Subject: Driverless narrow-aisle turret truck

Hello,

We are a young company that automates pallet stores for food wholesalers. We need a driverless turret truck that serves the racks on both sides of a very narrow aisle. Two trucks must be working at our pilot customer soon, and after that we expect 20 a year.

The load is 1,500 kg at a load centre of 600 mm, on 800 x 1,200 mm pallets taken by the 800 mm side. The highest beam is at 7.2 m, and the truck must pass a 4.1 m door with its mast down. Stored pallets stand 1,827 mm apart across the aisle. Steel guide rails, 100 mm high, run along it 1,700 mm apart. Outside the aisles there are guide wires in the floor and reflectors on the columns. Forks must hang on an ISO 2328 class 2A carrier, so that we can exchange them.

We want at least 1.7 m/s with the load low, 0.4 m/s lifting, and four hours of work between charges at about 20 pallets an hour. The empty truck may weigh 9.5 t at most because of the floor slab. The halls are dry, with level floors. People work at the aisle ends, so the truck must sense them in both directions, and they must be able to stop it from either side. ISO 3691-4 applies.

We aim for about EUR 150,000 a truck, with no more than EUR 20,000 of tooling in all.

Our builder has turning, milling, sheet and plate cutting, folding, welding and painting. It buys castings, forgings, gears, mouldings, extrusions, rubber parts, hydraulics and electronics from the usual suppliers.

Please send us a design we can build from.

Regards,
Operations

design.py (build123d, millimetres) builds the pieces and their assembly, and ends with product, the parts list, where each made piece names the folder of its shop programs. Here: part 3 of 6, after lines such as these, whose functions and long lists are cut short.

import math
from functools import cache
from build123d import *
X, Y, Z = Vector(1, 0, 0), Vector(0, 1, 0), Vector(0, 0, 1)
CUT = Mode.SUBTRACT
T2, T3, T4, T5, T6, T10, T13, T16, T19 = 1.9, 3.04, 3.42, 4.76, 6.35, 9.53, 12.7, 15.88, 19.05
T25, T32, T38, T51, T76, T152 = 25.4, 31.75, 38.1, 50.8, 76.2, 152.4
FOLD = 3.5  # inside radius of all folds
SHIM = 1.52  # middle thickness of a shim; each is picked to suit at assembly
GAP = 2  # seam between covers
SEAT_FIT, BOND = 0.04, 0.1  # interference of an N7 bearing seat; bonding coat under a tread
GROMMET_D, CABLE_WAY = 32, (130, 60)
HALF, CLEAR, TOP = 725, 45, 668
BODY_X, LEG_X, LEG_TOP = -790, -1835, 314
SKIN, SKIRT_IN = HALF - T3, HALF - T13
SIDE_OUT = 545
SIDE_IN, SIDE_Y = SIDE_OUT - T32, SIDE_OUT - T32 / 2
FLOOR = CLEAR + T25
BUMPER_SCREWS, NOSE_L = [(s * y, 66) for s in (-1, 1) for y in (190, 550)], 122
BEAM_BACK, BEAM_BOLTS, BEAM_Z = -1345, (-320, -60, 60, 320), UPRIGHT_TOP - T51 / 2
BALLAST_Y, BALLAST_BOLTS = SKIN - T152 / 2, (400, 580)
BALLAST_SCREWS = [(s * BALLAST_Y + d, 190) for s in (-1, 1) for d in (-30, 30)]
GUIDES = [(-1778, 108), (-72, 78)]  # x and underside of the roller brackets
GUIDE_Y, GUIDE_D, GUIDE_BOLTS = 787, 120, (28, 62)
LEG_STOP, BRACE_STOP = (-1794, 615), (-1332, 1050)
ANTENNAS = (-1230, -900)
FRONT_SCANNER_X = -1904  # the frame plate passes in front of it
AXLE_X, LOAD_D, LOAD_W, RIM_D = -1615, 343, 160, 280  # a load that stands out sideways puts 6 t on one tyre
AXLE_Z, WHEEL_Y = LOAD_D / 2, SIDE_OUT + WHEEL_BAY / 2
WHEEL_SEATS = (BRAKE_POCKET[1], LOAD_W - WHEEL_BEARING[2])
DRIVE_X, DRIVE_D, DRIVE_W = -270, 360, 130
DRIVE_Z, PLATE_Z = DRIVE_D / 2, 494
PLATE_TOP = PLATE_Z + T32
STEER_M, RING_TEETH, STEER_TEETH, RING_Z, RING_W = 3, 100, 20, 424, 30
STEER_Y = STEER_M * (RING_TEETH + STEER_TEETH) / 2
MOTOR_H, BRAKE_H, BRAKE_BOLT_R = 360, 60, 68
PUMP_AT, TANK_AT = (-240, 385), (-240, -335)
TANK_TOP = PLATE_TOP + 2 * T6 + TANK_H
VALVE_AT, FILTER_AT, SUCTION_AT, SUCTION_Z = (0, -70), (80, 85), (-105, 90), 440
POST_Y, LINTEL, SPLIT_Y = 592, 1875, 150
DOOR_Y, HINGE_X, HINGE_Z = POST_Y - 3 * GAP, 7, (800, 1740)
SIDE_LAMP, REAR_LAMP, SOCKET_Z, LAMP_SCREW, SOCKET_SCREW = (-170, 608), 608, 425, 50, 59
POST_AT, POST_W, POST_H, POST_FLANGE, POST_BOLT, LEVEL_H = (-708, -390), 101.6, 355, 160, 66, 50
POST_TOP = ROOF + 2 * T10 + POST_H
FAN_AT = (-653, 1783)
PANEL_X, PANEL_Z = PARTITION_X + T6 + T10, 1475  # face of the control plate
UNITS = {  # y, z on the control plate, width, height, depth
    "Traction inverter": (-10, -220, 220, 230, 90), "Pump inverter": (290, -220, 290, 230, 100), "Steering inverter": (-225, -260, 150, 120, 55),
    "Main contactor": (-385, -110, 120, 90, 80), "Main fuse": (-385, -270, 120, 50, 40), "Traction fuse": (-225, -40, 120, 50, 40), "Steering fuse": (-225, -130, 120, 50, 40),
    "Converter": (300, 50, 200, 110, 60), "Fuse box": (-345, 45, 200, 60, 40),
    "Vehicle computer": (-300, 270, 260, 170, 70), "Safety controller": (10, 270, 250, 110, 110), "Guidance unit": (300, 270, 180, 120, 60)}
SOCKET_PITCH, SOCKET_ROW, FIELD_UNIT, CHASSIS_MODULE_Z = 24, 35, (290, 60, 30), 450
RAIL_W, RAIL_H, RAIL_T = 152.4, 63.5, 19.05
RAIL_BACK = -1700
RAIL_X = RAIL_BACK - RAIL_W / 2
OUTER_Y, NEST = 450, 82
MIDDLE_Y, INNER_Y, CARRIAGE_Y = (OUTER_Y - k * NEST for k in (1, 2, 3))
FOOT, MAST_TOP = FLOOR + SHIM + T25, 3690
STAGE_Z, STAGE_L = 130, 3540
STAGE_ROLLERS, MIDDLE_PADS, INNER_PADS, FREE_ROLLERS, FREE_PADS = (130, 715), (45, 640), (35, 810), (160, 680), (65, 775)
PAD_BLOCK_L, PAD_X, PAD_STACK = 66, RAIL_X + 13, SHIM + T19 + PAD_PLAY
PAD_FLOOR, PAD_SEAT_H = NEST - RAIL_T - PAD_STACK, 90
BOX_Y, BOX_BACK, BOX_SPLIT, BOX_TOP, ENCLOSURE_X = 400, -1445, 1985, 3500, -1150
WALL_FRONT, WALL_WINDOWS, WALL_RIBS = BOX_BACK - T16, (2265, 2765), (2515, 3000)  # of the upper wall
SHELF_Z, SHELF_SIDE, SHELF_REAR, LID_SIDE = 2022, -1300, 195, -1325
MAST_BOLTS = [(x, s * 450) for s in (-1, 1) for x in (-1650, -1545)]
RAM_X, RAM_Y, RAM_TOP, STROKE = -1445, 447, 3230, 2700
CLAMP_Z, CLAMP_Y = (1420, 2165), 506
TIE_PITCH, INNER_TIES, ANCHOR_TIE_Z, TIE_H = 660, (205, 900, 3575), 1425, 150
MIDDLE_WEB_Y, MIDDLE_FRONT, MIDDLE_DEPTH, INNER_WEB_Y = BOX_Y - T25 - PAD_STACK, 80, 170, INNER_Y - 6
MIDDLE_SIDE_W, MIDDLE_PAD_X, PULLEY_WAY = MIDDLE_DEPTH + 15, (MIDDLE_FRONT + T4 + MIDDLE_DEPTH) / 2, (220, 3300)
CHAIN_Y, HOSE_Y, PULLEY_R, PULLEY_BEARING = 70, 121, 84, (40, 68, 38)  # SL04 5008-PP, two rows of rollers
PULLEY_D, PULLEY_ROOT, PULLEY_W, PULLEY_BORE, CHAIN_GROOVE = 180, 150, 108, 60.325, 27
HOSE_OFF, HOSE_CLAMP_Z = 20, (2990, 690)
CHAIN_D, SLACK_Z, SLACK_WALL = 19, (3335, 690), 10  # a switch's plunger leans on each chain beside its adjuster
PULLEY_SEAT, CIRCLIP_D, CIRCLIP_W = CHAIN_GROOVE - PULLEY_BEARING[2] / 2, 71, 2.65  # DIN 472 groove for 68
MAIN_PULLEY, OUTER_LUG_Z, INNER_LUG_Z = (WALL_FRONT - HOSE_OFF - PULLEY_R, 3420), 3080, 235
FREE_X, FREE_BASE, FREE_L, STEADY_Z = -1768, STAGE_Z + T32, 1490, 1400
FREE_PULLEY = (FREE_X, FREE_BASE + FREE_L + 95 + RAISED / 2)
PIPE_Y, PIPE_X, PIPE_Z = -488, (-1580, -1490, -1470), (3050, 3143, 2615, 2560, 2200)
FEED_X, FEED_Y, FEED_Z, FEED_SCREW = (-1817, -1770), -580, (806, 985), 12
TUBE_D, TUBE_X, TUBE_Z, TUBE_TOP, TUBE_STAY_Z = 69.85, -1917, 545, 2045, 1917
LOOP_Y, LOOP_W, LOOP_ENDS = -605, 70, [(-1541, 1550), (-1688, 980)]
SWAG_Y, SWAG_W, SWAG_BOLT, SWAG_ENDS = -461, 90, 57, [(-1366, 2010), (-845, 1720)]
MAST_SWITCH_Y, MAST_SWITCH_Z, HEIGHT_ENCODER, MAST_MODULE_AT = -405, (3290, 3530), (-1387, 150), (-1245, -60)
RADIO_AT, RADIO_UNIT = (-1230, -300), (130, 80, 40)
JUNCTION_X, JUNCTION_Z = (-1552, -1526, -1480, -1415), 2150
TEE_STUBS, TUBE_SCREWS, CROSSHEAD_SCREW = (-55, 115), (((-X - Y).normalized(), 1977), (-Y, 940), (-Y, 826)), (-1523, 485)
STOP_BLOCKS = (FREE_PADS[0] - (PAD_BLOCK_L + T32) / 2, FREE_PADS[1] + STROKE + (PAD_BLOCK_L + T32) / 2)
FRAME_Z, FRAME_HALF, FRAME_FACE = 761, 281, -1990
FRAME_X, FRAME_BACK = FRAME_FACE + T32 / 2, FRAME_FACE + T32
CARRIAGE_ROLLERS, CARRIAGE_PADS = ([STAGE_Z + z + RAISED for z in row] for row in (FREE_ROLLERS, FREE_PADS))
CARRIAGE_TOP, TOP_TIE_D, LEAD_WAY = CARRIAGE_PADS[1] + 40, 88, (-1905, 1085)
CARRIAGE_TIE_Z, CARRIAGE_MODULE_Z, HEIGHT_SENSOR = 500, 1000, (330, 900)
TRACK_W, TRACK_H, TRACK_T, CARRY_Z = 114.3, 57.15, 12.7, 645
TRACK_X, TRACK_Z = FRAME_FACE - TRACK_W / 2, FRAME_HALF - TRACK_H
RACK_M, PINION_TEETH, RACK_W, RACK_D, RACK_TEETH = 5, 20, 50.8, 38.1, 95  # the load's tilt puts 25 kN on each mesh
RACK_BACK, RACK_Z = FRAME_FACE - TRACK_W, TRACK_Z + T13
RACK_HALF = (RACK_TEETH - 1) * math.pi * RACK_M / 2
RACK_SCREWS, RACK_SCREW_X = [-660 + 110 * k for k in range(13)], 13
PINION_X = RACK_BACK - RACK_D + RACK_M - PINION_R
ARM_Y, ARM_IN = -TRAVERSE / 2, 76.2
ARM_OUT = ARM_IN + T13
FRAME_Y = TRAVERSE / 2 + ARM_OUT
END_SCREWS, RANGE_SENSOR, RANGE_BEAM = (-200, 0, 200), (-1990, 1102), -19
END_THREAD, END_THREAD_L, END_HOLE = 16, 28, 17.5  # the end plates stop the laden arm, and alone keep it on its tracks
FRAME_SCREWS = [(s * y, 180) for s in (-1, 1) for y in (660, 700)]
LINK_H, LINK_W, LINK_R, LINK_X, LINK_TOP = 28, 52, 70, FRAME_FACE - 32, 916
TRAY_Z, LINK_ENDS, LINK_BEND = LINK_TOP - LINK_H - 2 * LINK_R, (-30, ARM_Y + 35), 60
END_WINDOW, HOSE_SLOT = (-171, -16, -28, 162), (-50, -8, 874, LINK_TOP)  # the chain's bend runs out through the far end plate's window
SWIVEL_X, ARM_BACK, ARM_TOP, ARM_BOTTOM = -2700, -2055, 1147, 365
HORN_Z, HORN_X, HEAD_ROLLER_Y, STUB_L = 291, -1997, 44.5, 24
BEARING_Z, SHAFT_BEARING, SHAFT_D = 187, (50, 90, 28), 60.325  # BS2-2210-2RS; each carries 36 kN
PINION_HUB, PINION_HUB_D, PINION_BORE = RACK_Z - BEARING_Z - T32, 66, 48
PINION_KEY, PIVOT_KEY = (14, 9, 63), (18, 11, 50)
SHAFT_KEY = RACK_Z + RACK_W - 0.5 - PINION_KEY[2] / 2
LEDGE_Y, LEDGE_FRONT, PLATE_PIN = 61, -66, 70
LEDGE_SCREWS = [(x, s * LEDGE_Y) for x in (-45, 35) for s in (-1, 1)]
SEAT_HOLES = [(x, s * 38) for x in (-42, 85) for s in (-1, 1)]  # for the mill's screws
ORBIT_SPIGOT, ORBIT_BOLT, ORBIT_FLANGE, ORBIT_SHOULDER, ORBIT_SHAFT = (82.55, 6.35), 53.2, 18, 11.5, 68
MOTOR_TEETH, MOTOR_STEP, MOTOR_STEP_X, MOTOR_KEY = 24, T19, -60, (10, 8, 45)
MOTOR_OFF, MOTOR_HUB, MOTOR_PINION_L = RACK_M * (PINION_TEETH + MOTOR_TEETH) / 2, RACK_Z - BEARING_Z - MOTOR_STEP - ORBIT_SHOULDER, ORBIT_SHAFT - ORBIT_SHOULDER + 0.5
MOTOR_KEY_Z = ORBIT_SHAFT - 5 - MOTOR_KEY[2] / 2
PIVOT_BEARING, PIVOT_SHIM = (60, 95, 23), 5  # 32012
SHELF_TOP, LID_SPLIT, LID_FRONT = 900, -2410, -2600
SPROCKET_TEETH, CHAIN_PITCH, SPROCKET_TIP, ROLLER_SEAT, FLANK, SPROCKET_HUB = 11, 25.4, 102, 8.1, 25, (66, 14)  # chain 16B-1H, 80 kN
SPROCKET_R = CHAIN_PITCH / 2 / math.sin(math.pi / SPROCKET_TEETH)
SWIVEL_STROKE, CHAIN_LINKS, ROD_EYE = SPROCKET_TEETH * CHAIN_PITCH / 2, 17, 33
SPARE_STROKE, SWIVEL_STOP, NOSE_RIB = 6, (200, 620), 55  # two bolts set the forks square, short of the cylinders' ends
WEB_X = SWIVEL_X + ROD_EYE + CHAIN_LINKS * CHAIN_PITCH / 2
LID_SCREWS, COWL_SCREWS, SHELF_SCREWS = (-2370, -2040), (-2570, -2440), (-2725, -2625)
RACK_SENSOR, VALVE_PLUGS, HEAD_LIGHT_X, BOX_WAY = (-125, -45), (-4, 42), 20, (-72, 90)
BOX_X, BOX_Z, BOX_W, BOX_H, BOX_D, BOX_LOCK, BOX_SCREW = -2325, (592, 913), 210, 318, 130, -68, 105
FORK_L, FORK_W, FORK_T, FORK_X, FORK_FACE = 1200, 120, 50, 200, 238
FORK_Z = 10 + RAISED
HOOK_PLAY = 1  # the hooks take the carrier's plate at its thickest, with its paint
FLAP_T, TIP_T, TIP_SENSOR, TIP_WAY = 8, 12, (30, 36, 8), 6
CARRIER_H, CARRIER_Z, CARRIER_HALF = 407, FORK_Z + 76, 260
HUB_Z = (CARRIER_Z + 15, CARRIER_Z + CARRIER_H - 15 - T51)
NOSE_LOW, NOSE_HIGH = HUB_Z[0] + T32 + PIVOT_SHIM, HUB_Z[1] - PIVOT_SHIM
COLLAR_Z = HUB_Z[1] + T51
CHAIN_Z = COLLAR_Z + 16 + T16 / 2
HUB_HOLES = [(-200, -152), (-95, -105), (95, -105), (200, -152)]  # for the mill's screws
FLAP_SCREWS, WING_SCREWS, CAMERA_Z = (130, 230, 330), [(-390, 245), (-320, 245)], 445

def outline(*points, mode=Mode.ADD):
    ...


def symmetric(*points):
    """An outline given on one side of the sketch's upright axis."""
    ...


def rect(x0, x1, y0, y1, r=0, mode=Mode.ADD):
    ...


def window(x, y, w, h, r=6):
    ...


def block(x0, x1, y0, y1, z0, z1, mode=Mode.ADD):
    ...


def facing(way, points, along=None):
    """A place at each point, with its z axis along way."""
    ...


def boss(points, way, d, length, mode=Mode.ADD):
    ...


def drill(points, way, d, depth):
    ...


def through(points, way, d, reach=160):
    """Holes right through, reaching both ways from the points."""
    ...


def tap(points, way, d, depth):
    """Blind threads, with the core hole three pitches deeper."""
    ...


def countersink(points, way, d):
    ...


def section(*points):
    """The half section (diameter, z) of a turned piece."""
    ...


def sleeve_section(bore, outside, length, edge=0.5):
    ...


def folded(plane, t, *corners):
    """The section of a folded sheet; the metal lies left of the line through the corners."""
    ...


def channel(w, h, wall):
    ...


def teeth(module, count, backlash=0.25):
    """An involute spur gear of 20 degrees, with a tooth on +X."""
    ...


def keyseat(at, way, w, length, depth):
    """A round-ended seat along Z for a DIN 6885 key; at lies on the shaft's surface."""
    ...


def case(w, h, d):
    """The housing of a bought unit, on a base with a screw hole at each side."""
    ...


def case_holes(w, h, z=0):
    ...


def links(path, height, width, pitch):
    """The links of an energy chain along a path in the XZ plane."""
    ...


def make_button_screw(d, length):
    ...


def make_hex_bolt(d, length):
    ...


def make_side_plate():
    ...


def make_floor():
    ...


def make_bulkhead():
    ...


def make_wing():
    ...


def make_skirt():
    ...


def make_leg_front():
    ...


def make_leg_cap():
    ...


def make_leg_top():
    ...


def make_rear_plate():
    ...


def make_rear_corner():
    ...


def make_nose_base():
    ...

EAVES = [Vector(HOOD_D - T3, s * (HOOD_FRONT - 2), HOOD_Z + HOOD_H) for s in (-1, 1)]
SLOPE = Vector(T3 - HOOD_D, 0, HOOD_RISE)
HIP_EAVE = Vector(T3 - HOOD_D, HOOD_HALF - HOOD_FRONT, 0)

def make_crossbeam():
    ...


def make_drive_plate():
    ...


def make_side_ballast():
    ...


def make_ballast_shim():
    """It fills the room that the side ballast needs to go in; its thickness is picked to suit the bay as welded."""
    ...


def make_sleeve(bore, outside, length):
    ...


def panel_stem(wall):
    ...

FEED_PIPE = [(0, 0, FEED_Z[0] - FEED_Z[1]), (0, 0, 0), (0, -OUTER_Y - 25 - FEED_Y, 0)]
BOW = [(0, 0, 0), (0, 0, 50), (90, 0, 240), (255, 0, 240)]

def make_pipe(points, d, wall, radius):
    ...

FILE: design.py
def make_pipe_clip():
    """A steel strap round the ram's barrel and the leak pipe, pinched together between them."""
    pipe, strap = Vector(PIPE_X[1] - RAM_X, PIPE_Y + RAM_Y).length, 0.6
    with BuildPart() as p:
        with BuildSketch():
            rect(0, pipe, -strap, strap)
            for x, d in ((0, 70), (pipe, 15.875)):
                with Locations((x, 0)):
                    Circle(d / 2 + strap)
                    Circle(d / 2, mode=CUT)
        extrude(amount=6, both=True)
    return p.part


def make_feed_pipe():
    return make_pipe(tuple(FEED_PIPE), 19.05, 2, 40)


def make_guard_bow():
    with BuildPart() as p:
        with BuildLine() as way:
            FilletPolyline(*BOW, radius=80)
        with BuildSketch():
            Circle(19.05 / 2)
        sweep(path=way.wire())
    return p.part


def make_pipe_elbow():
    """24 degree cone fitting on a solid stud, which lies along -Z; the oil enters by its side port."""
    reach = -PIPE_Y - BOX_Y
    with BuildPart() as p:
        boss([(0, 0, -12)], Z, 16, 12)
        boss([(0, 0, 0)], Z, 26, reach + 13)
        boss([(0, -13, reach)], Y, 25, 40)
        drill([(0, 0, reach)], Y, 15.875, 30)
        boss([(0, 0, RAM_Y - BOX_Y)], X, 16, 22)
        drill([(0, 0, RAM_Y - BOX_Y - 5)], Z, 10, -PIPE_Y - RAM_Y + 9)
        drill([(0, 0, RAM_Y - BOX_Y)], X, 6, 22)
    return p.part


def make_pipe_union():
    """24 degree cone fitting."""
    with BuildPart() as p:
        boss([(0, 0, -12)], Z, 12, 12)
        with BuildSketch():
            RegularPolygon(10.5, 6, major_radius=False)
        extrude(amount=PIPE_Z[4] - CLAMP_Z[1] - T13 / 2 + 16)
        drill([(0, 0, PIPE_Z[4] - CLAMP_Z[1] - T13 / 2)], Z, 15.875, 30)
        through([(0, 0, 0)], Z, 7)
    return p.part


def make_feed_block():
    with BuildPart() as p:
        block(-48, 48, -22, 22, 0, 45)
        drill([(s * (FEED_X[1] - FEED_X[0]) / 2, 0, 25) for s in (-1, 1)], Z, 19.05, 20)
        through([(0, s * FEED_SCREW, 0) for s in (-1, 1)], Z, 6.6)
    return p.part


@cache
def make_loop_bracket(reach):
    """Its origin is the middle of the energy chain's end."""
    with BuildPart() as p:
        block(-T6, 0, -LOOP_W / 2, reach, 0, 70)
        through([(0, s * 18, 52) for s in (-1, 1)], X, 6.6)
    return p.part


def make_upper_loop_bracket():
    return make_loop_bracket(-BOX_Y - LOOP_Y)


def make_lower_loop_bracket():
    return make_loop_bracket(-OUTER_Y - LOOP_Y)


def chain_end(x, z, height, width):
    block(x - height / 2, x + height / 2, -width / 2, width / 2, z - 5, z + 70)
    block(x + 8 - height / 2, x + height / 2 - 4, 8 - width / 2, width / 2 - 8, z - 5, z + 70, CUT)


def make_loop_chain():
    """The energy chain beside the lower mast; its origin is its upper end."""
    x, z = (b - a for a, b in zip(*LOOP_ENDS))
    with BuildPart() as p:
        with BuildLine(Plane.XZ, mode=Mode.PRIVATE) as way:
            down = Spline((0, 0), (78, -460), (159, -840), tangents=((0, -1), (0, -1)))
            turn = CenterArc(((159 + x) / 2, -840), (159 - x) / 2, 0, -180)
            Line((x, -840), (x, z))
        add(links(way.wire(), 45, LOOP_W - 1, 62))
        for a, b in ((0, 0), (x, z)):
            chain_end(a, b, 46, LOOP_W)
            drill([(a - 23, s * 18, b + 52) for s in (-1, 1)], X, 6, 8)
    return p.part


def make_swag_chain():
    """The energy chain from the body to the mast; its origin is its end on the mast."""
    x, z = (b - a for a, b in zip(*SWAG_ENDS))
    with BuildPart() as p:
        with BuildLine(Plane.XZ, mode=Mode.PRIVATE) as way:
            Line((0, 0), (0, -440))
            CenterArc((x / 2, -440), x / 2, 180, 180)
            Line((x, -440), (x, z))
        add(links(way.wire(), 55, SWAG_W - 1, 75))
        for a, b in ((0, 0), (x, z)):
            chain_end(a, b, 56, SWAG_W)
        drill([(s * 12, -SWAG_W / 2, 50) for s in (-1, 1)], Y, 6, 8)
        wall = BODY_X - SWAG_ENDS[0][0]
        block(x + 26, wall, -SWAG_W / 2, SWAG_W / 2, z + 30, z + 45)
        block(wall - 6, wall, -SWAG_BOLT - 9, SWAG_BOLT + 9, z + 45, z + 75)
        drill([(wall, s * SWAG_BOLT, z + 60) for s in (-1, 1)], -X, 6.6, 6)
    return p.part


def make_tube_foot():
    with BuildPart() as p:
        with BuildSketch(Plane.XZ):
            outline((-36, 0), (-36, -135), (60, -155), (170, -155), (170, 0))
        extrude(amount=T13)
    return p.part


def make_tube_seat():
    with BuildPart() as p:
        block(-36, 46, -46, TUBE_D / 2, -T13, 0)
        through([(0, 0, 0)], Z, 24)
    return p.part


def make_tube_stay():
    with BuildPart() as p:
        block(-20, 130, -T13, 0, -35, 35)
    return p.part


def make_radio_tube():
    with BuildPart() as p:
        boss([(0, 0, 0)], Z, TUBE_D, TUBE_TOP - TUBE_Z)
        drill([(0, 0, 0)], Z, TUBE_D - 2 * T5, TUBE_TOP - TUBE_Z)
        for way, z in TUBE_SCREWS:
            drill([way * TUBE_D / 2 + Z * (z - TUBE_Z)], -way, 8, 2 * T5)
    return p.part


def make_tube_neck():
    with BuildPart() as p:
        revolve(section((25.4, -25), (58, -25), (60, -24), (60, 0), (TUBE_D, 0), (TUBE_D, 8), (50, 14), (50, 204), (48, 205), (25.4, 205)), Axis.Z)
    return p.part


def make_radio_antenna():
    with BuildPart() as p:
        revolve(section((50, 0), (76, 0), (76, 168), (64, 175), (0, 175), (0, 38), (50, 38)), Axis.Z)
        boss([(0, -30, 136)], -Y, 30, 11)  # the screw that holds its cap
        with BuildSketch(Plane.XZ.offset(41)):
            with Locations((0, 136)):
                RegularPolygon(4, 6, major_radius=False)
        extrude(amount=-5, mode=CUT)
    return p.part


def make_mast_switch():
    with BuildPart() as p:
        case(120, 30, 40)
    return p.part


def make_switch_guard():
    """The ledge under the lower switch, beside its lead."""
    with BuildPart() as p:
        block(-45, 0, -40, -10, -T6, 0)
    return p.part


def make_switch_flag():
    with BuildPart() as p:
        block(-T13, 0, -15, 35, -60, 60)
    return p.part


# Carriage and traverse frame

def make_carriage_plate():
    front = FRAME_BACK - RAIL_X
    with BuildPart() as p:
        block(front, 58, -T32 / 2, T32 / 2, CARRIAGE_PADS[0] - 40 - FRAME_Z, CARRIAGE_TOP - FRAME_Z)
        through([(0, 0, z - FRAME_Z) for z in CARRIAGE_ROLLERS], Y, 50)
        through([(LEAD_WAY[0] - RAIL_X, 0, LEAD_WAY[1] - FRAME_Z)], Y, 22)
    return p.part


def make_top_tie():
    """It joins the carriage plates between the upper pads; the free-lift pulleys pass behind it."""
    with BuildPart() as p:
        block(0, TOP_TIE_D, T32 - CARRIAGE_Y, CARRIAGE_Y - T32, -T51 / 2, T51 / 2)
    return p.part


def make_switch_bridge():
    with BuildPart() as p:
        block(-T16, 0, T32 - CARRIAGE_Y, CARRIAGE_Y - T32, -20, 20)
        through([(0, s * CHAIN_Y, 0) for s in (-1, 1)], X, 16)
    return p.part


def make_carriage_tie():
    """Its two horns run out along the carriage plates to the lower pads."""
    anchor, half = FREE_X - PULLEY_R - FRAME_BACK, CARRIAGE_Y - T32
    with BuildPart() as p:
        with BuildSketch():
            rect(0, anchor + 24, -half, half)
            for s in (-1, 1):
                outline(*[(x, s * y) for x, y in ((anchor + 24, half - 50), (PAD_X - FRAME_BACK, half - 10), (PAD_X - FRAME_BACK, half), (anchor + 24, half))][::s])
            with Locations((FREE_X - FRAME_BACK, 0)):
                Circle(72, mode=CUT)
        extrude(amount=T32)
        through([(anchor, s * CHAIN_Y, 0) for s in (-1, 1)], Z, 17.5)
    return p.part


def make_frame_plate():
    with BuildPart() as p:
        with BuildSketch(Plane.YZ) as s:
            symmetric((FRAME_Y, -FRAME_HALF), (FRAME_Y, FRAME_HALF), (CARRIAGE_Y + 10, FRAME_HALF), (CARRIAGE_Y + 10, CARRIAGE_TOP - FRAME_Z))  # its middle backs the carriage plates
            fillet(s.vertices().filter_by(lambda v: abs(v.X) < FRAME_Y - 1 and v.Y < FRAME_HALF + 1), 30)
            window(0, 85, 330, 220, 30)  # hose way
            window(0, FRAME_HALF + 100, 260, 120, 40)
        extrude(amount=T32 / 2, both=True)
        for s in (-1, 1):
            tap([(0, s * FRAME_Y, z) for z in END_SCREWS], -s * Y, END_THREAD, END_THREAD_L)
        tap([(T32 / 2, y, z) for y, z in FRAME_SCREWS], -X, 10, 18)
        through([(0, a, CARRIAGE_MODULE_Z - FRAME_Z) for a, _, _ in case_holes(*FIELD_UNIT[:2])], X, 6)
        through([(0, HEIGHT_SENSOR[0] + a, HEIGHT_SENSOR[1] - FRAME_Z) for a, _, _ in case_holes(96, 62)], X, 6)
    return p.part


def make_track():
    with BuildPart() as p:
        extrude(channel(TRACK_W, TRACK_H, TRACK_T), amount=FRAME_Y, both=True)
    return p.part


def make_rack_ledge():
    with BuildPart() as p:
        block(-25.4, 0, 15 - FRAME_Y, FRAME_Y - 15, -T13 / 2, T13 / 2)
        through([(-RACK_SCREW_X, y, 0) for y in RACK_SCREWS], Z, 8)
    return p.part


def make_rack():
    """Its origin lies in its back; a tooth stands at y = 0."""
    pitch, slope = math.pi * RACK_M, math.tan(math.radians(20))
    gap = lambda depth: pitch / 4 + 0.125 + (RACK_M - depth) * slope
    deep, end = 2.25 * RACK_M, RACK_HALF + 2
    with BuildPart() as p:
        with BuildSketch():
            gaps = [(depth - RACK_D, (k + 1 - RACK_TEETH / 2) * pitch + s * gap(depth)) for k in range(RACK_TEETH - 1) for depth, s in ((0, -1), (deep, -1), (deep, 1), (0, 1))]
            outline((0, end), (0, -end), (-RACK_D, -end), *gaps, (-RACK_D, end))
        extrude(amount=RACK_W / 2, both=True)
        through([(-RACK_SCREW_X, y, 0) for y in RACK_SCREWS], Z, 8.5)
        countersink([(-RACK_SCREW_X, y, RACK_W / 2) for y in RACK_SCREWS], -Z, 8)
    return p.part


def make_end_plate():
    """Its origin lies on the frame plate's middle."""
    x, z = RANGE_SENSOR[0] - FRAME_X, RANGE_SENSOR[1] - FRAME_Z
    with BuildPart() as p:
        with BuildSketch(Plane.XZ):
            outline((16, -290), (16, z - 40), (x + 55, z - 40), (x + 55, z + 38), (x - 55, z + 38), (x - 55, z - 40), (-24, z - 40), (-24, 219), (-231, 219), (-231, -195), (-24, -195), (-24, -290))
            rect(*END_WINDOW, 6, CUT)
            rect(-74, -24, -163, -70, 8, CUT)
        extrude(amount=T16 / 2, both=True)
        through([(0, 0, b) for b in END_SCREWS], Y, END_HOLE)
        through([(x + a, 0, z) for a, _, _ in case_holes(96, 62)], Y, 6)
        through([(x + 22, 0, z), (x + RANGE_BEAM, 0, z)], Y, 22)  # for the leads, and for the beam to the arm
    return p.part


def make_range_sensor():
    with BuildPart() as p:
        case(96, 62, 48)
    return p.part


def make_chain_tray():
    with BuildPart() as p:
        block(LINK_X - FRAME_FACE - LINK_W / 2 - 2, 0, LINK_ENDS[0] - 25, FRAME_Y - 5, -T6, 0)
        through([(LINK_X - FRAME_FACE + s * 10, LINK_ENDS[0], 0) for s in (-1, 1)], Z, 6)
    return p.part


def make_chain_driver():
    with BuildPart() as p:
        block(ARM_BACK - LINK_X, LINK_W / 2, -25, 25, 0, T6)
        through([(s * 10, 0, 0) for s in (-1, 1)], Z, 6)
    return p.part


def make_chain_end():
    with BuildPart() as p:
        block(-LINK_W / 2, LINK_W / 2, -20, 20, 0, LINK_H)
        block(5 - LINK_W / 2, LINK_W / 2 - 5, -20, 20, 3, LINK_H, CUT)
        through([(s * 10, 0, 0) for s in (-1, 1)], Z, 6.6)
    return p.part


# Arm

def make_arm_side():
    """Its origin lies on the swivel axis, level with the traverse frame's middle."""
    x, z = (lambda v: v - SWIVEL_X), (lambda v: v - FRAME_Z)
    notch, tongue, horn, slot = x(RACK_BACK - RACK_D - 6), TRACK_Z - 5, x(HORN_X), 150
    with BuildPart() as p:
        with BuildSketch(Plane.XZ) as side:
            outline((horn, z(ARM_TOP)), (x(LID_FRONT), z(ARM_TOP)), (x(LID_FRONT), z(SHELF_TOP)), (-45, z(SHELF_TOP)), (-45, z(COLLAR_Z + 5)), (slot, z(COLLAR_Z + 5)),
                    (slot, z(NOSE_HIGH)), (-10, z(NOSE_HIGH)), (-10, z(NOSE_LOW)), (slot, z(NOSE_LOW)), (slot, z(ARM_BOTTOM)), (500, z(ARM_BOTTOM)), (horn, z(ARM_BOTTOM + 30)),
                    (horn, -HORN_Z), (notch, -HORN_Z), (notch, -tongue), (x(ARM_BACK), -tongue), (x(ARM_BACK), tongue), (notch, tongue), (notch, HORN_Z), (horn, HORN_Z))
            fillet(side.vertices().filter_by(lambda v: abs(v.X - notch) < 0.01 and abs(v.Y) > HORN_Z - 1), 10)
            rect(notch + 5, x(ARM_BACK) - 32, -25, 143, 8, CUT)
        extrude(amount=T13 / 2, both=True)
        through([(x(BOX_X), 0, z(b) + s * BOX_SCREW) for b in BOX_Z for s in (-1, 1)], Y, 6)
        through([(x(BOX_X) + BOX_WAY[0], 0, z(b) + BOX_WAY[1]) for b in BOX_Z], Y, GROMMET_D)  # cable ways
        through([(SWIVEL_STOP[0], 0, z(SWIVEL_STOP[1]))], Y, 16)
        tap([(x(a), 0, z(ARM_TOP)) for a in LID_SCREWS + COWL_SCREWS] + [(x(a), 0, z(SHELF_TOP)) for a in SHELF_SCREWS], -Z, 6, 14)
    return p.part


def make_roller_plate():
    with BuildPart() as p:
        block(-78, HORN_X - TRACK_X, -ARM_IN, ARM_IN, -T25 / 2, T25 / 2)
        through([(0, s * HEAD_ROLLER_Y, 0) for s in (-1, 1)], Z, 40)
    return p.part


def make_arm_back():
    with BuildPart() as p:
        with BuildSketch(Plane.YZ):
            Rectangle(2 * ARM_IN, 2 * (BEARING_Z + T32))
            rect(*HOSE_SLOT[:2], HOSE_SLOT[2] - FRAME_Z, HOSE_SLOT[3] - FRAME_Z, 15, CUT)
        extrude(amount=-T25)
        through([(0, s * HEAD_ROLLER_Y, CARRY_Z - FRAME_Z) for s in (-1, 1)], X, 40)
    return p.part


def make_head_roller():
    """It has 0.9 of play in the channel."""
    with BuildPart() as p:
        revolve(section((0, -STUB_L), (39.95, -STUB_L), (39.95, 0), (55, 0), (55, 10), (85, 10), (88, 12), (88, 42), (85, 44), (0, 44)), Axis.Z)
        drill([(0, 0, -STUB_L)], Z, 12, 24)
    return p.part

def bearing_blank(front):
    """It is screwed and pinned to its ledges, so no weld draws the seat."""
    _, seat, depth = SHAFT_BEARING
    with BuildPart() as p:
        block(front, ARM_BACK - T25 - PINION_X - 1, 0.5 - ARM_IN, ARM_IN - 0.5, 0, T32)
        through([(0, 0, 0)], Z, seat - 10)
        drill([(0, 0, T32)], -Z, seat - SEAT_FIT, depth)
        through(LEDGE_SCREWS, Z, 13.5)
        through(SEAT_HOLES, Z, 6.6)
        through([(PLATE_PIN, s * LEDGE_Y, 0) for s in (-1, 1)], Z, 13)
    return p.part


def make_bearing_plate():
    return bearing_blank(LEDGE_FRONT - 10)


def motor_plate_blank():
    with BuildPart() as p:
        add(bearing_blank(-MOTOR_OFF - 75))
        through([(-MOTOR_OFF, 0, 0)], Z, ORBIT_SPIGOT[0] + 0.05)
        through([(-MOTOR_OFF, s * ORBIT_BOLT, 0) for s in (-1, 1)], Z, 12)
    return p.part


def make_motor_plate():
    """The lower bearing plate; its step brings the motor's shaft through to the pinion."""
    with BuildPart() as p:
        add(motor_plate_blank())
        block(-2 * MOTOR_OFF, MOTOR_STEP_X, -ARM_IN, ARM_IN, 0, MOTOR_STEP, CUT)
    return p.part


def make_bearing_ledge():
    half = ARM_IN - LEDGE_Y
    with BuildPart() as p:
        block(LEDGE_FRONT, ARM_BACK - T25 - PINION_X, -half, half, -T19, 0)
        through([(x, 0, 0) for x, _ in LEDGE_SCREWS[::2]], Z, 12)
        through([(PLATE_PIN, 0, 0)], Z, 13)
    return p.part


def make_spring_pin():
    with BuildPart() as p:
        revolve(sleeve_section(8, 13, 50), Axis.Z)
        block(0, 7, -0.5, 0.5, 0, 50, CUT)
    return p.part


def make_arm_web():
    with BuildPart() as p:
        with BuildSketch(Plane.YZ):
            rect(-ARM_IN, ARM_IN, NOSE_LOW - CHAIN_Z, 30)
            with Locations(*[(s * SPROCKET_R, 30) for s in (-1, 1)]):
                SlotCenterToCenter(60, 26, rotation=90, mode=CUT)
        extrude(amount=-T19)
        through([(0, s * SPROCKET_R + a, -21) for s in (-1, 1) for a in (-19, 19)], X, 9)
    return p.part


def make_nose_rib():
    with BuildPart() as p:
        with BuildSketch():
            rect(45, WEB_X - T19 - SWIVEL_X, -ARM_IN, ARM_IN)
            Circle(ARM_IN, mode=CUT)
        extrude(amount=T13)
    return p.part


def make_pivot_housing():
    """It is welded between the ribs only, clear of both seats."""
    seat, depth = PIVOT_BEARING[1] - SEAT_FIT, PIVOT_BEARING[2]
    d, h = 2 * ARM_IN, NOSE_HIGH - NOSE_LOW
    with BuildPart() as p:
        revolve(section((seat + 2, 0), (d - 2, 0), (d, 1), (d, h - 1), (d - 2, h), (seat + 2, h), (seat, h - 1), (seat, h - depth), (88.9, h - depth), (88.9, depth), (seat, depth), (seat, 1)), Axis.Z)
    return p.part


def make_pivot_shim():
    return make_sleeve(60.2, 73, PIVOT_SHIM)


def make_pivot_spacer():
    return make_sleeve(60.325, 72, NOSE_HIGH - NOSE_LOW - 2 * PIVOT_BEARING[2])


def make_pivot_shaft():
    """z = 0 is the underside of its collar."""
    foot = HUB_Z[0] - COLLAR_Z + 0.5
    with BuildPart() as p:
        revolve(section((0, foot), (58, foot), (59.98, foot + 1), (59.98, 0), (72, 0), (72, 6), (56, 6), (56, 16), (44.9, 16), (44.9, 55), (42.9, 56), (0, 56)), Axis.Z)
        tap([(0, 0, foot)], Z, 16, 36)
        for s in (-1, 1):
            keyseat((s * 36, 0, -T51 / 2), s * X, PIVOT_KEY[0], PIVOT_KEY[2] + PIVOT_KEY[0], 13)  # where the shaft's bending stress is least
    return p.part


def make_sprocket():
    with BuildPart() as p:
        with BuildSketch():
            Circle(SPROCKET_TIP / 2)
            with PolarLocations(SPROCKET_R, SPROCKET_TEETH):
                Circle(ROLLER_SEAT, mode=CUT)
                flank = X.rotate(Axis.Z, FLANK)
                foot = (Y * ROLLER_SEAT).rotate(Axis.Z, FLANK)
                outline((foot.X, foot.Y), (foot.X, -foot.Y), (foot.X + 12 * flank.X, -foot.Y - 12 * flank.Y), (foot.X + 12 * flank.X, foot.Y + 12 * flank.Y), mode=CUT)
        extrude(amount=T16)
        boss([(0, 0, T16)], Z, *SPROCKET_HUB)
        through([(0, 0, 0)], Z, 45)
    return p.part


def make_swivel_barrel():
    """z = 0 is its front face; the rod points along +Z."""
    with BuildPart() as p:
        block(-30, 30, -30, 30, -SWIVEL_STROKE - 2 * SPARE_STROKE - 70, 0)
        drill([(0, 0, 0)], -Z, 22.1, 25)
        drill([(0, 0, -25)], -Z, 50.1, SWIVEL_STROKE + 2 * SPARE_STROKE + 30)
        drill([(a, -21, 0) for a in (-19, 19)], -Z, 8, 16)
    return p.part


def make_swivel_rod():
    piston = SWIVEL_STROKE + SPARE_STROKE + 25
    with BuildPart() as p:
        boss([(0, 0, -piston)], -Z, 50, 30)
        boss([(0, 0, -piston)], Z, 22, piston + 23)
        block(-9, 9, -T16 / 2, T16 / 2, 23, ROD_EYE + 9)
        through([(0, 0, ROD_EYE)], Y, 8.3)
    return p.part


def make_pinion_shaft():
    """The load's tilt twists it with 1,260 Nm, so each pinion has two keys; their seats run out at the ends."""
    shoulder, seat, end = BEARING_Z + T32 - SHAFT_BEARING[2], BEARING_Z + T32 - 0.5, RACK_Z + RACK_W - 0.5
    w, _, length = PINION_KEY
    half = [(SHAFT_D, shoulder), (50.01, shoulder), (50.01, seat - 1), (49, seat), (47.98, seat), (47.98, end - 1), (46, end), (0, end)]
    with BuildPart() as p:
        revolve(section(*[(d, -z) for d, z in reversed(half)], *half), Axis.Z)
        for s in (-1, 1):
            tap([(0, 0, s * end)], -s * Z, 12, 24)
            for side in (-1, 1):
                keyseat((side * PINION_BORE / 2, 0, s * (SHAFT_KEY + w / 2)), side * X, w, length + w, 5.5)
    return p.part


def pinion_body(bore, count, hub, length):
    boss([(0, 0, 0)], Z, PINION_HUB_D, hub)
    extrude(Pos(0, 0, hub) * teeth(RACK_M, count), amount=length - hub, dir=Z)
    through([(0, 0, 0)], Z, bore)


def make_pinion():
    with BuildPart() as p:
        pinion_body(PINION_BORE, PINION_TEETH, PINION_HUB, PINION_HUB + RACK_W)
        block(-27.8, 27.8, -7, 7, 0, PINION_HUB + RACK_W, CUT)  # two DIN 6885 keyways 14
    return p.part


def make_motor_pinion():
    with BuildPart() as p:
        pinion_body(32, MOTOR_TEETH, MOTOR_HUB, MOTOR_PINION_L)
        block(0, 19.3, -5, 5, 0, MOTOR_PINION_L, CUT)  # DIN 6885 keyway 10
    return p.part


def make_orbit_case():
    spigot, depth = ORBIT_SPIGOT
    with BuildPart() as p:
        with BuildSketch():
            SlotOverall(131, 36, rotation=90)
            Circle(48)
        extrude(amount=ORBIT_FLANGE)
        boss([(0, 0, 0)], -Z, spigot - 0.03, depth)
        with BuildSketch(Plane.XY.offset(ORBIT_FLANGE)):
            Circle(45.5)
            Rectangle(91, 86, mode=Mode.INTERSECT)
        extrude(amount=160)
        block(-56, 0, -32, 32, 110, 160)
        drill([(0, 0, -depth)], Z, 42.1, 70)
        drill([(0, 0, 39.9)], Z, 62, 40.2)
        through([(0, s * ORBIT_BOLT, 0) for s in (-1, 1)], Z, 13.5, ORBIT_FLANGE)
    return p.part


def make_orbit_shaft():
    w, _, length = MOTOR_KEY
    with BuildPart() as p:
        revolve(section((0, -ORBIT_SHAFT), (31.98, -ORBIT_SHAFT), (31.98, -ORBIT_SHOULDER), (42, -ORBIT_SHOULDER), (42, 40), (60, 40), (60, 80), (0, 80)), Axis.Z)
        block(11, 18, -w / 2, w / 2, -MOTOR_KEY_Z - length / 2, length / 2 - MOTOR_KEY_Z, CUT)
        drill([(0, 0, -ORBIT_SHAFT)], Z, 8, 18)
    return p.part


def make_nose_shelf():
    with BuildPart() as p:
        with BuildSketch() as s:
            outline((-185, -40), (-100, -ARM_OUT), (98, -ARM_OUT), (98, ARM_OUT), (-100, ARM_OUT), (-185, 40))
        extrude(amount=T10)
        through([(a - SWIVEL_X, s * (ARM_IN + T13 / 2), 0) for a in SHELF_SCREWS for s in (-1, 1)], Z, 6.6)
        through([(0, a, 0) for a, _, _ in case_holes(90, 58)] + [(a - 15, 0, 0) for a, _, _ in case_holes(160, 90)], Z, 6)
        through([(RACK_SENSOR[0] + s * 12, RACK_SENSOR[1], 0) for s in (-1, 1)], Z, 6.6)
    return p.part


def make_head_valve_block():
    with BuildPart() as p:
        case(160, 90, 205)
        boss([(-22, -45, 88), (22, -45, 58)], -Y, 36, 35)
        boss([(-40, s * 28, 205) for s in (-1, 1)], Z, 22, 72)
        boss([(-55, s * 28, 266) for s in (-1, 1)], X, 18, 50)
        drill([(x, -45, 166) for x in VALVE_PLUGS], Y, 3, 10)
    return p.part


def make_rack_sensor():
    with BuildPart() as p:
        with BuildSketch(Plane.XZ):
            outline((-22, 0), (22, 0), (22, 195), (8, 195), (-22, 90))
        extrude(amount=18, both=True)
        drill([(s * 12, 0, 0) for s in (-1, 1)], Z, 6, 14)
        for s in (-1, 1):
            drill([(0, s * 18, z) for z in (30, 60)], -s * Y, 20, 2)
    return p.part


def make_valve_plug():
    with BuildPart() as p:
        block(-20, 20, -32, 0, -36, 36)
        through([(0, 0, 0)], Y, 3.4)
    return p.part


def make_arm_lid():
    with BuildPart() as p:
        block(0, HORN_X - LID_SPLIT, -ARM_OUT, ARM_OUT, 0, T3)
        through([(a - LID_SPLIT, s * (ARM_IN + T13 / 2), 0) for a in LID_SCREWS for s in (-1, 1)], Z, 6.6)
    return p.part


def make_arm_cowl():
    half = ARM_OUT + FOLD + T2
    with BuildPart() as p:
        extrude(folded(Plane.YZ, T2, (half, -40), (half, T2), (-half, T2), (-half, -40)), amount=LID_SPLIT - GAP - LID_FRONT)
        through([(a - LID_FRONT, s * (ARM_IN + T13 / 2), 0) for a in COWL_SCREWS for s in (-1, 1)], Z, 6.6, 5)
        through([(94 + a, 0, 0) for a, _, _ in case_holes(160, 110)], Z, 6.6, 5)
    return p.part


def make_head_controller():
    with BuildPart() as p:
        block(-80, 80, -55, 55, -70, 0)
        drill(case_holes(160, 110), -Z, 6, 12)
        boss([(k * 40, s * 42, -70) for k in (-1, 0, 1) for s in (-1, 1)], -Z, 13, 10)  # M12 sockets
    return p.part


def make_box_back():
    """z = 0 lies on the arm's side."""
    with BuildPart() as p:
        extrude(folded(Plane.XZ, T2, (-BOX_W / 2, BOX_D - T2 - FOLD), (-BOX_W / 2, 0), (BOX_W / 2, 0), (BOX_W / 2, BOX_D - T2 - FOLD)), amount=BOX_H / 2 - T2 - 0.3, both=True)
        through([(0, s * BOX_SCREW, 0) for s in (-1, 1)], Z, 6.6, 5)
        through([(*BOX_WAY, 0)], Z, GROMMET_D + 2, 5)
    return p.part


def make_box_cover():
    with BuildPart() as p:
        extrude(folded(Plane.YZ, T2, (BOX_H / 2, 0), (BOX_H / 2, BOX_D), (-BOX_H / 2, BOX_D), (-BOX_H / 2, 0)), amount=BOX_W / 2, both=True)
        through([(BOX_LOCK, 0, BOX_D)], Z, 6.6, 5)
    return p.part


def make_lamp_cover():
    with BuildPart() as p:
        add(make_box_cover())
        through([(HEAD_LIGHT_X, BOX_H / 2, BOX_D / 2)], Y, 22.5, 5)  # IEC 60947-5-1 lamp hole
    return p.part


def make_box_post():
    with BuildPart() as p:
        boss([(0, 0, 0)], Z, 12.7, BOX_D - 2 * T2)
        tap([(0, 0, BOX_D - 2 * T2)], -Z, 6, 14)
    return p.part


def make_head_light():
    with BuildPart() as p:
        revolve(section((0, 0), (100, 0), (100, 8), (80, 14), (40, 72), (0, 76)), Axis.Z)
        panel_stem(T2)
    return p.part


# Fork carrier: the hub plates' origin lies on the swivel axis

def make_carrier_face():
    """z = 0 is its lower edge."""
    with BuildPart() as p:
        with BuildSketch(Plane.XZ):
            rect(-CARRIER_HALF, CARRIER_HALF, 0, CARRIER_H)
            rect(-420, 0, 215, 315)
        extrude(amount=-T16)
        tap([(s * FORK_X, T16 / 2, CARRIER_H) for s in (-1, 1)], -Z, 8, 16)
        through([(x, 0, z) for x, z in WING_SCREWS] + [(a, 0, CAMERA_Z - CARRIER_Z + 40) for a, _, _ in case_holes(190, 110)], Y, 6)
    return p.part


def hub_outline():
    back = FORK_T + T16 - FORK_FACE
    with BuildSketch() as s:
        Circle(65)
        symmetric((CARRIER_HALF - 10, back), (CARRIER_HALF - 10, back + 35), (125, back + 55), (60, 25))
    return s.sketch


def hub_plate(t, bore=60):
    with BuildPart() as p:
        extrude(hub_outline(), amount=t)
        through([(0, 0, 0)], Z, bore)
        through(HUB_HOLES, Z, 6.6)
    return p.part


def make_lower_hub_plate():
    return hub_plate(T32)


def make_upper_hub_plate():
    with BuildPart() as p:
        add(hub_plate(T51))
        block(-34.4, 34.4, -PIVOT_KEY[0] / 2, PIVOT_KEY[0] / 2, 0, T51, CUT)  # two DIN 6885 keyways 18
    return p.part


TIP_LEAD, HEEL_LEAD = Vector(0, TIP_SENSOR[1] + 3 - FORK_L, FORK_T - 3 - TIP_SENSOR[2] / 2), Vector(0, FORK_T, FORK_T / 2)
TIP_BORE = (HEEL_LEAD - TIP_LEAD).normalized()


def make_fork():
    """ISO 2328 class 2A fork; its origin is the foot of the shank's face."""
    low, top, lip = CARRIER_Z - FORK_Z, CARRIER_Z - FORK_Z + CARRIER_H, FORK_T + T16 + HOOK_PLAY
    with BuildPart() as p:
        with BuildSketch(Plane.YZ) as s:
            outline((-FORK_L, FORK_T), (-FORK_L, FORK_T - TIP_T), (-FORK_L / 2, 0), (FORK_T, 0), (FORK_T, low - 32), (lip + 20, low - 32), (lip + 20, low + 12), (lip, low + 12),
                    (lip, low - 1), (FORK_T, low - 1), (FORK_T, top), (lip, top), (lip, top - 12), (lip + 20, top - 12), (lip + 20, top + 32), (0, top + 32), (0, FORK_T))
            fillet(s.vertices().sort_by_distance((FORK_T, 0))[0], 40)
            fillet(s.vertices().sort_by_distance((0, FORK_T))[0], 18)
        extrude(amount=FORK_W / 2, both=True)
        chamfer(p.edges().filter_by(Axis.Z).group_by(Axis.Y)[0], 25)
        drill([(0, FORK_T + T16 / 2, top)], Z, 9, 32)
        drill([(0, 0, z) for z in FLAP_SCREWS], Y, 6, 14)
        block(-TIP_SENSOR[0] / 2, TIP_SENSOR[0] / 2, -FORK_L, TIP_LEAD.Y, 0, FORK_T - 3, CUT)  # the sensor's pocket
        drill([TIP_LEAD - TIP_BORE * 2], TIP_BORE, TIP_WAY, FORK_L + FORK_T)  # for its lead, along the blade's middle
    return p.part


def make_tip_sensor():
    """Its origin is its lead's outlet; its face lies 3 behind the fork's tip."""
    w, length, h = TIP_SENSOR
    with BuildPart() as p:
        block(0.1 - w / 2, w / 2 - 0.1, -length, 0, -h / 2, h / 2)
        drill([(s * 7, -length, 0) for s in (-1, 1)], Y, 6, 1)
    return p.part


def make_load_flap():
    with BuildPart() as p:
        block(-55, 55, -FLAP_T, 0, 70, 355)
        through([(0, 0, z) for z in FLAP_SCREWS], Y, 6.6)
        drill([(0, -FLAP_T, z) for z in FLAP_SCREWS], Y, 13, 4)
    return p.part


def make_side_flap():
    with BuildPart() as p:
        with BuildSketch(Plane.XZ) as s:
            outline((-440, -40), (-300, -40), (-300, 262), (-408, 262))
            fillet(s.vertices(), 6)
        extrude(amount=T6)
        through([(x, 0, z) for x, z in WING_SCREWS], Y, 6.6)
    return p.part


def make_camera():
    with BuildPart() as p:
        block(-95, 95, 25, 55, 0, 6)
        block(-79, 79, -55, 55, 0, 44)
        through([(a, 40, 0) for a, _, _ in case_holes(190, 110)], Z, 6.6)
        drill([(x, -15, 44) for x in (-48, 0, 48)], -Z, 32, 5)
        boss([(x, 55, 22) for x in (-45, 0, 55)], Y, 15, 40)  # M12 plugs
        for s in (-1, 1):
            boss([(s * 79, -25, 22)], s * X, 10, 14)  # M8 plugs
    return p.part


# Places. The near side (-y) comes first.

def sides(x, y, z):
    return [Pos(x, -y, z), Pos(x, y, z)]


def pair(x, y, z):
    return [Pos(x, -y, z), Pos(x, y, z) * Rot(0, 0, 180)]


def flipped(x, y, z):
    return [Pos(x, -y, z), Pos(x, y, z) * Rot(180, 0, 0)]


def near(y, spots):
    return facing(-Y, [(x, y, z) for x, z in spots], X)


def outward(y, spots):
    return near(-y, spots) + facing(Y, [(x, y, z) for x, z in spots], -X)


def rearward(x, spots):
    return facing(X, [(x, y, z) for y, z in spots], Y)


def forward(x, spots):
    return facing(-X, [(x, y, z) for y, z in spots], -Y)


def upward(z, spots):
    return [Pos(p[0], p[1], z) for p in spots]


def downward(z, spots):
    return facing(-Z, [(p[0], p[1], z) for p in spots], X)


def within(bases, places):
    return [base * at for base in bases for at in places]


def screws_of(bases, w, h):
    return within(bases, upward(6, case_holes(w, h)))


def placed(part, places):
    return [at * part for at in places]


def about_frame(x, y, z):
    """Above and below the traverse frame's middle, facing away from it."""
    return upward(FRAME_Z + z, [(x, y)]) + downward(FRAME_Z - z, [(x, y)])


QUARTER, HALF_TOOTH, MOTOR_TURN = Rot(0, 0, 90), Rot(0, 0, 180 / STEER_TEETH), Rot(0, 0, 180 / MOTOR_TEETH)
DRIVE, MOTOR = Pos(DRIVE_X, 0, 0), Pos(DRIVE_X, 0, PLATE_TOP)
BRAKE = MOTOR * Pos(0, 0, MOTOR_H)
SPEED_ENCODER = BRAKE * Pos(0, 0, BRAKE_H) * QUARTER
STEERING = Pos(DRIVE_X, STEER_Y, PLATE_TOP)
STEER_PINION = Pos(DRIVE_X, STEER_Y, RING_Z) * HALF_TOOTH
DRIVE_AXLE = facing(Y, [(DRIVE_X, 0, DRIVE_Z)], X)[0]
PUMP, TANK = Pos(*PUMP_AT, PLATE_TOP), Pos(*TANK_AT, PLATE_TOP)
LIFT_VALVES, FILTER = (Pos(*TANK_AT, TANK_TOP) * Pos(*at) for at in (VALVE_AT, FILTER_AT))
WHEELS = outward(WHEEL_Y - LOAD_W / 2, [(AXLE_X, AXLE_Z)])
AXLE_ENDS = [at for s in (-1, 1) for at in facing(s * Y, [(AXLE_X, s * y, AXLE_Z) for y in (HALF, -SIDE_IN)], X)]
WHEEL_BEARINGS = within(WHEELS, [Pos(0, 0, z) for z in WHEEL_SEATS])
GUIDE_AXES = [(x, s * GUIDE_Y, z) for s in (-1, 1) for x, z in GUIDES]
WIRE_ANTENNAS = [Pos(x, 0, FLOOR) * QUARTER for x in ANTENNAS]
FRONT_SCANNER, REAR_SCANNER = Pos(FRONT_SCANNER_X, 0, FLOOR) * QUARTER, rearward(0, [(0, 180)])[0]
HIPS = [Plane(at, x_dir=eave, z_dir=eave.cross(SLOPE)).location * Pos(0, 0, s * T3 / 2) for s, at in zip((-1, 1), EAVES) for eave in [Vector(HIP_EAVE.X, s * HIP_EAVE.Y)]]
STOP_BOXES = outward(SIDE_OUT, [BRACE_STOP])
OUTLET, HINGES = TANK * Pos(*SUCTION_AT), [Pos(HINGE_X, s * (POST_Y + DOOR_Y) / 2, z) for s in (-1, 1) for z in HINGE_Z]
LAMPS = outward(HALF, [SIDE_LAMP]) + rearward(0, [(0, REAR_LAMP)])
FANS = [at * Rot(180, 0, 0) for at in outward(SKIN - T6, [FAN_AT])]
PANEL = rearward(PANEL_X, [(0, PANEL_Z)])[0]
UNIT = {name: PANEL * Pos(*row[:2]) for name, row in UNITS.items()}
LEVEL_TOP = POST_TOP + LEVEL_H + T10
PULLEY_AXES = [MAIN_PULLEY, FREE_PULLEY]
PULLEYS = [at for axis in PULLEY_AXES for at in outward(CHAIN_Y - CHAIN_GROOVE, [axis])]
PULLEY_BEARINGS = within(PULLEYS, [Pos(0, 0, PULLEY_SEAT)])
ANCHORS = [(MAIN_PULLEY[0] + PULLEY_R, OUTER_LUG_Z + T38), (MAIN_PULLEY[0] - PULLEY_R, INNER_LUG_Z + T38),
           (RAIL_BACK + T32 / 2, ANCHOR_TIE_Z + TIE_H / 2), (FREE_X - PULLEY_R, CARRIAGE_TIE_Z + T32)]
LIFT_ENCODER, MAST_MODULE, RADIO = (Pos(*at, SHELF_Z + T19 / 2) * QUARTER for at in (HEIGHT_ENCODER, MAST_MODULE_AT, RADIO_AT))
CHASSIS_MODULE, CARRIAGE_MODULE = forward(BODY_X, [(0, CHASSIS_MODULE_Z)])[0], rearward(FRAME_BACK, [(0, CARRIAGE_MODULE_Z)])[0]
FIELD_MODULES = [CHASSIS_MODULE, MAST_MODULE, CARRIAGE_MODULE]
ADJUSTERS = [(x, s * CHAIN_Y, z, t) for (x, z), t in ((ANCHORS[0], T38), (ANCHORS[3], T32)) for s in (-1, 1)]
BRIDGE_X = ANCHORS[3][0] - CHAIN_D / 2 - SLACK_WALL
SLACK_SWITCHES = [at for place, x, z in ((rearward, WALL_FRONT - SLACK_WALL, SLACK_Z[0]), (forward, BRIDGE_X + SLACK_WALL, SLACK_Z[1])) for at in place(x, [(s * CHAIN_Y, z) for s in (-1, 1)])]
KEEPER, BOLT_FEET = Pos(FREE_X, 0, FREE_PULLEY[1]), upward(FOOT, MAST_BOLTS)
HOSE_CLAMPS = [Pos(x, s * HOSE_Y, z) * Rot(0, 0, turn) for x, z, turn in ((WALL_FRONT, HOSE_CLAMP_Z[0], 180), (RAIL_BACK, ANCHOR_TIE_Z, 180), (FRAME_BACK, HOSE_CLAMP_Z[1], 0)) for s in (-1, 1)]
FEED_BLOCK, CHARGING = near(-OUTER_Y, [(sum(FEED_X) / 2, FEED_Z[1])])[0], rearward(0, [(0, SOCKET_Z)])[0]
HOSE_ELBOWS = near(-CLAMP_Y - T13, [(x, JUNCTION_Z) for x in JUNCTION_X])
CARRIAGE_STOPS = [at for z in STOP_BLOCKS for s in (-1, 1) for at in facing(-s * Y, [(RAIL_X, s * (INNER_Y - RAIL_T), STAGE_Z + z)], X)]
MAST_SWITCHES = facing(-X, [(RAIL_BACK - RAIL_W, MAST_SWITCH_Y, z) for z in MAST_SWITCH_Z], Z)
PAD_SEATS = outward(MIDDLE_WEB_Y, [(RAIL_BACK + MIDDLE_PAD_X, STAGE_Z + z) for z in MIDDLE_PADS])
PAD_BLOCKS = outward(INNER_Y + PAD_FLOOR, [(PAD_X, STAGE_Z + z) for z in INNER_PADS]) + outward(CARRIAGE_Y + PAD_FLOOR, [(PAD_X, z) for z in CARRIAGE_PADS])
PADS = within(PAD_SEATS + PAD_BLOCKS, [Pos(0, 0, SHIM)])
RANGE, HEIGHT = near(-FRAME_Y - T16, [RANGE_SENSOR])[0], rearward(FRAME_BACK, [HEIGHT_SENSOR])[0]
PIVOT, ORBIT = Pos(SWIVEL_X, ARM_Y, 0), Pos(PINION_X - MOTOR_OFF, ARM_Y, FRAME_Z - BEARING_Z - MOTOR_STEP)
PINIONS, MOTOR_PINION = about_frame(PINION_X, ARM_Y, BEARING_Z + T32), ORBIT * Pos(0, 0, -ORBIT_SHOULDER) * MOTOR_TURN * Rot(180, 0, 0)
HEAD_ROLLERS = within(about_frame(TRACK_X, ARM_Y, HORN_Z), downward(0, [(0, s * HEAD_ROLLER_Y) for s in (-1, 1)])) + rearward(ARM_BACK, [(ARM_Y + s * HEAD_ROLLER_Y, CARRY_Z) for s in (-1, 1)])
SWIVEL_RAMS = forward(WEB_X, [(ARM_Y + s * SPROCKET_R, CHAIN_Z) for s in (-1, 1)])
SWIVEL_STOPS = [at for s in (-1, 1) for at in facing(s * Y, [(SWIVEL_X + SWIVEL_STOP[0], ARM_Y + s * ARM_OUT, SWIVEL_STOP[1])], X)]
BEARING_PLATES = about_frame(PINION_X, ARM_Y, BEARING_Z)
CHAIN_ENDS = upward(TRAY_Z, [(LINK_X, LINK_ENDS[0])]) + downward(LINK_TOP, [(LINK_X, LINK_ENDS[1])])
SWIVEL_ENCODER = facing(-Z, [(SWIVEL_X, ARM_Y, SHELF_TOP)], Y)[0]
HEAD_VALVES, HEAD_CONTROLLER = PIVOT * Pos(-15, 0, SHELF_TOP + T10), Pos(LID_FRONT + 94, ARM_Y, ARM_TOP)
BOXES = near(ARM_Y - ARM_OUT, [(BOX_X, z) for z in BOX_Z])
HEAD_MODULES = within(BOXES, [Pos(0, 0, T2) * QUARTER])
HEAD_LIGHT = Pos(BOX_X + HEAD_LIGHT_X, ARM_Y - ARM_OUT - BOX_D / 2, BOX_Z[1] + BOX_H / 2)
SENSOR = PIVOT * Pos(*RACK_SENSOR, SHELF_TOP + T10)
CARRIER = PIVOT * Pos(0, FORK_T - FORK_FACE, CARRIER_Z)
FORKS = [PIVOT * Pos(s * FORK_X, -FORK_FACE, FORK_Z) for s in (-1, 1)]
CAMERA = near(ARM_Y + FORK_T - FORK_FACE, [(SWIVEL_X, CAMERA_Z)])[0]
ARM_EDGES = [ARM_Y + s * (ARM_IN + T13 / 2) for s in (-1, 1)]

if __name__ == "__main__":
    assembly = Compound(children=[
        Pos(0, 0, CLEAR) * make_floor(),  # Floor-1
        *placed(make_side_plate(), sides(0, SIDE_Y, 0)),  # Side plate
        Pos(BODY_X, 0, 0) * make_bulkhead(),  # Bulkhead-1
        Pos(DRIVE_X, 0, PLATE_Z) * make_drive_plate(),  # Drive plate-1
        Pos() * make_rear_plate(),  # Rear plate-1
        *placed(make_rear_corner(), pair(-T19 / 2, 0, 0)),  # Rear corner
        Pos(BOX_BACK, 0, BEAM_Z) * make_crossbeam(),  # Crossbeam-1
        *placed(make_wing(), pair(BODY_X + T13 / 2, SIDE_OUT, 0)),  # Wing
        *placed(make_skirt(), sides(0, HALF - T13 / 2, 0)),  # Skirt
        *placed(make_leg_front(), sides(LEG_X, (HALF + SIDE_IN) / 2, CLEAR)),  # Leg front
        *placed(make_leg_cap(), flipped(LEG_STOP[0], WHEEL_Y, LEG_TOP - T5 / 2)),  # Leg cap
        *placed(make_leg_top(), sides(BODY_X, WHEEL_Y, LEG_TOP)),  # Leg top
        Pos(0, 0, CLEAR) * make_nose_base(),  # Nose base-1
        *placed(make_side_ballast(), sides(0, BALLAST_Y, 0)),  # Side ballast
        *placed(make_ballast_shim(), pair(BODY_X + T13 + T5 / 2, BALLAST_Y, 0)),  # Ballast shim
        *placed(make_hex_bolt(16, 45), forward(BODY_X, [(s * BALLAST_Y, z) for s in (-1, 1) for z in BALLAST_BOLTS])),  # Ballast bolt
        *placed(make_button_screw(10, 40), rearward(0, BALLAST_SCREWS)),  # Ballast screw
        *placed(make_button_screw(10, 16), rearward(0, BUMPER_SCREWS)),  # Bumper screw
        rearward(NOSE_L, [(0, CLEAR + T16 / 2)])[0] * make_button_screw(8, 12),  # Nose base screw-1
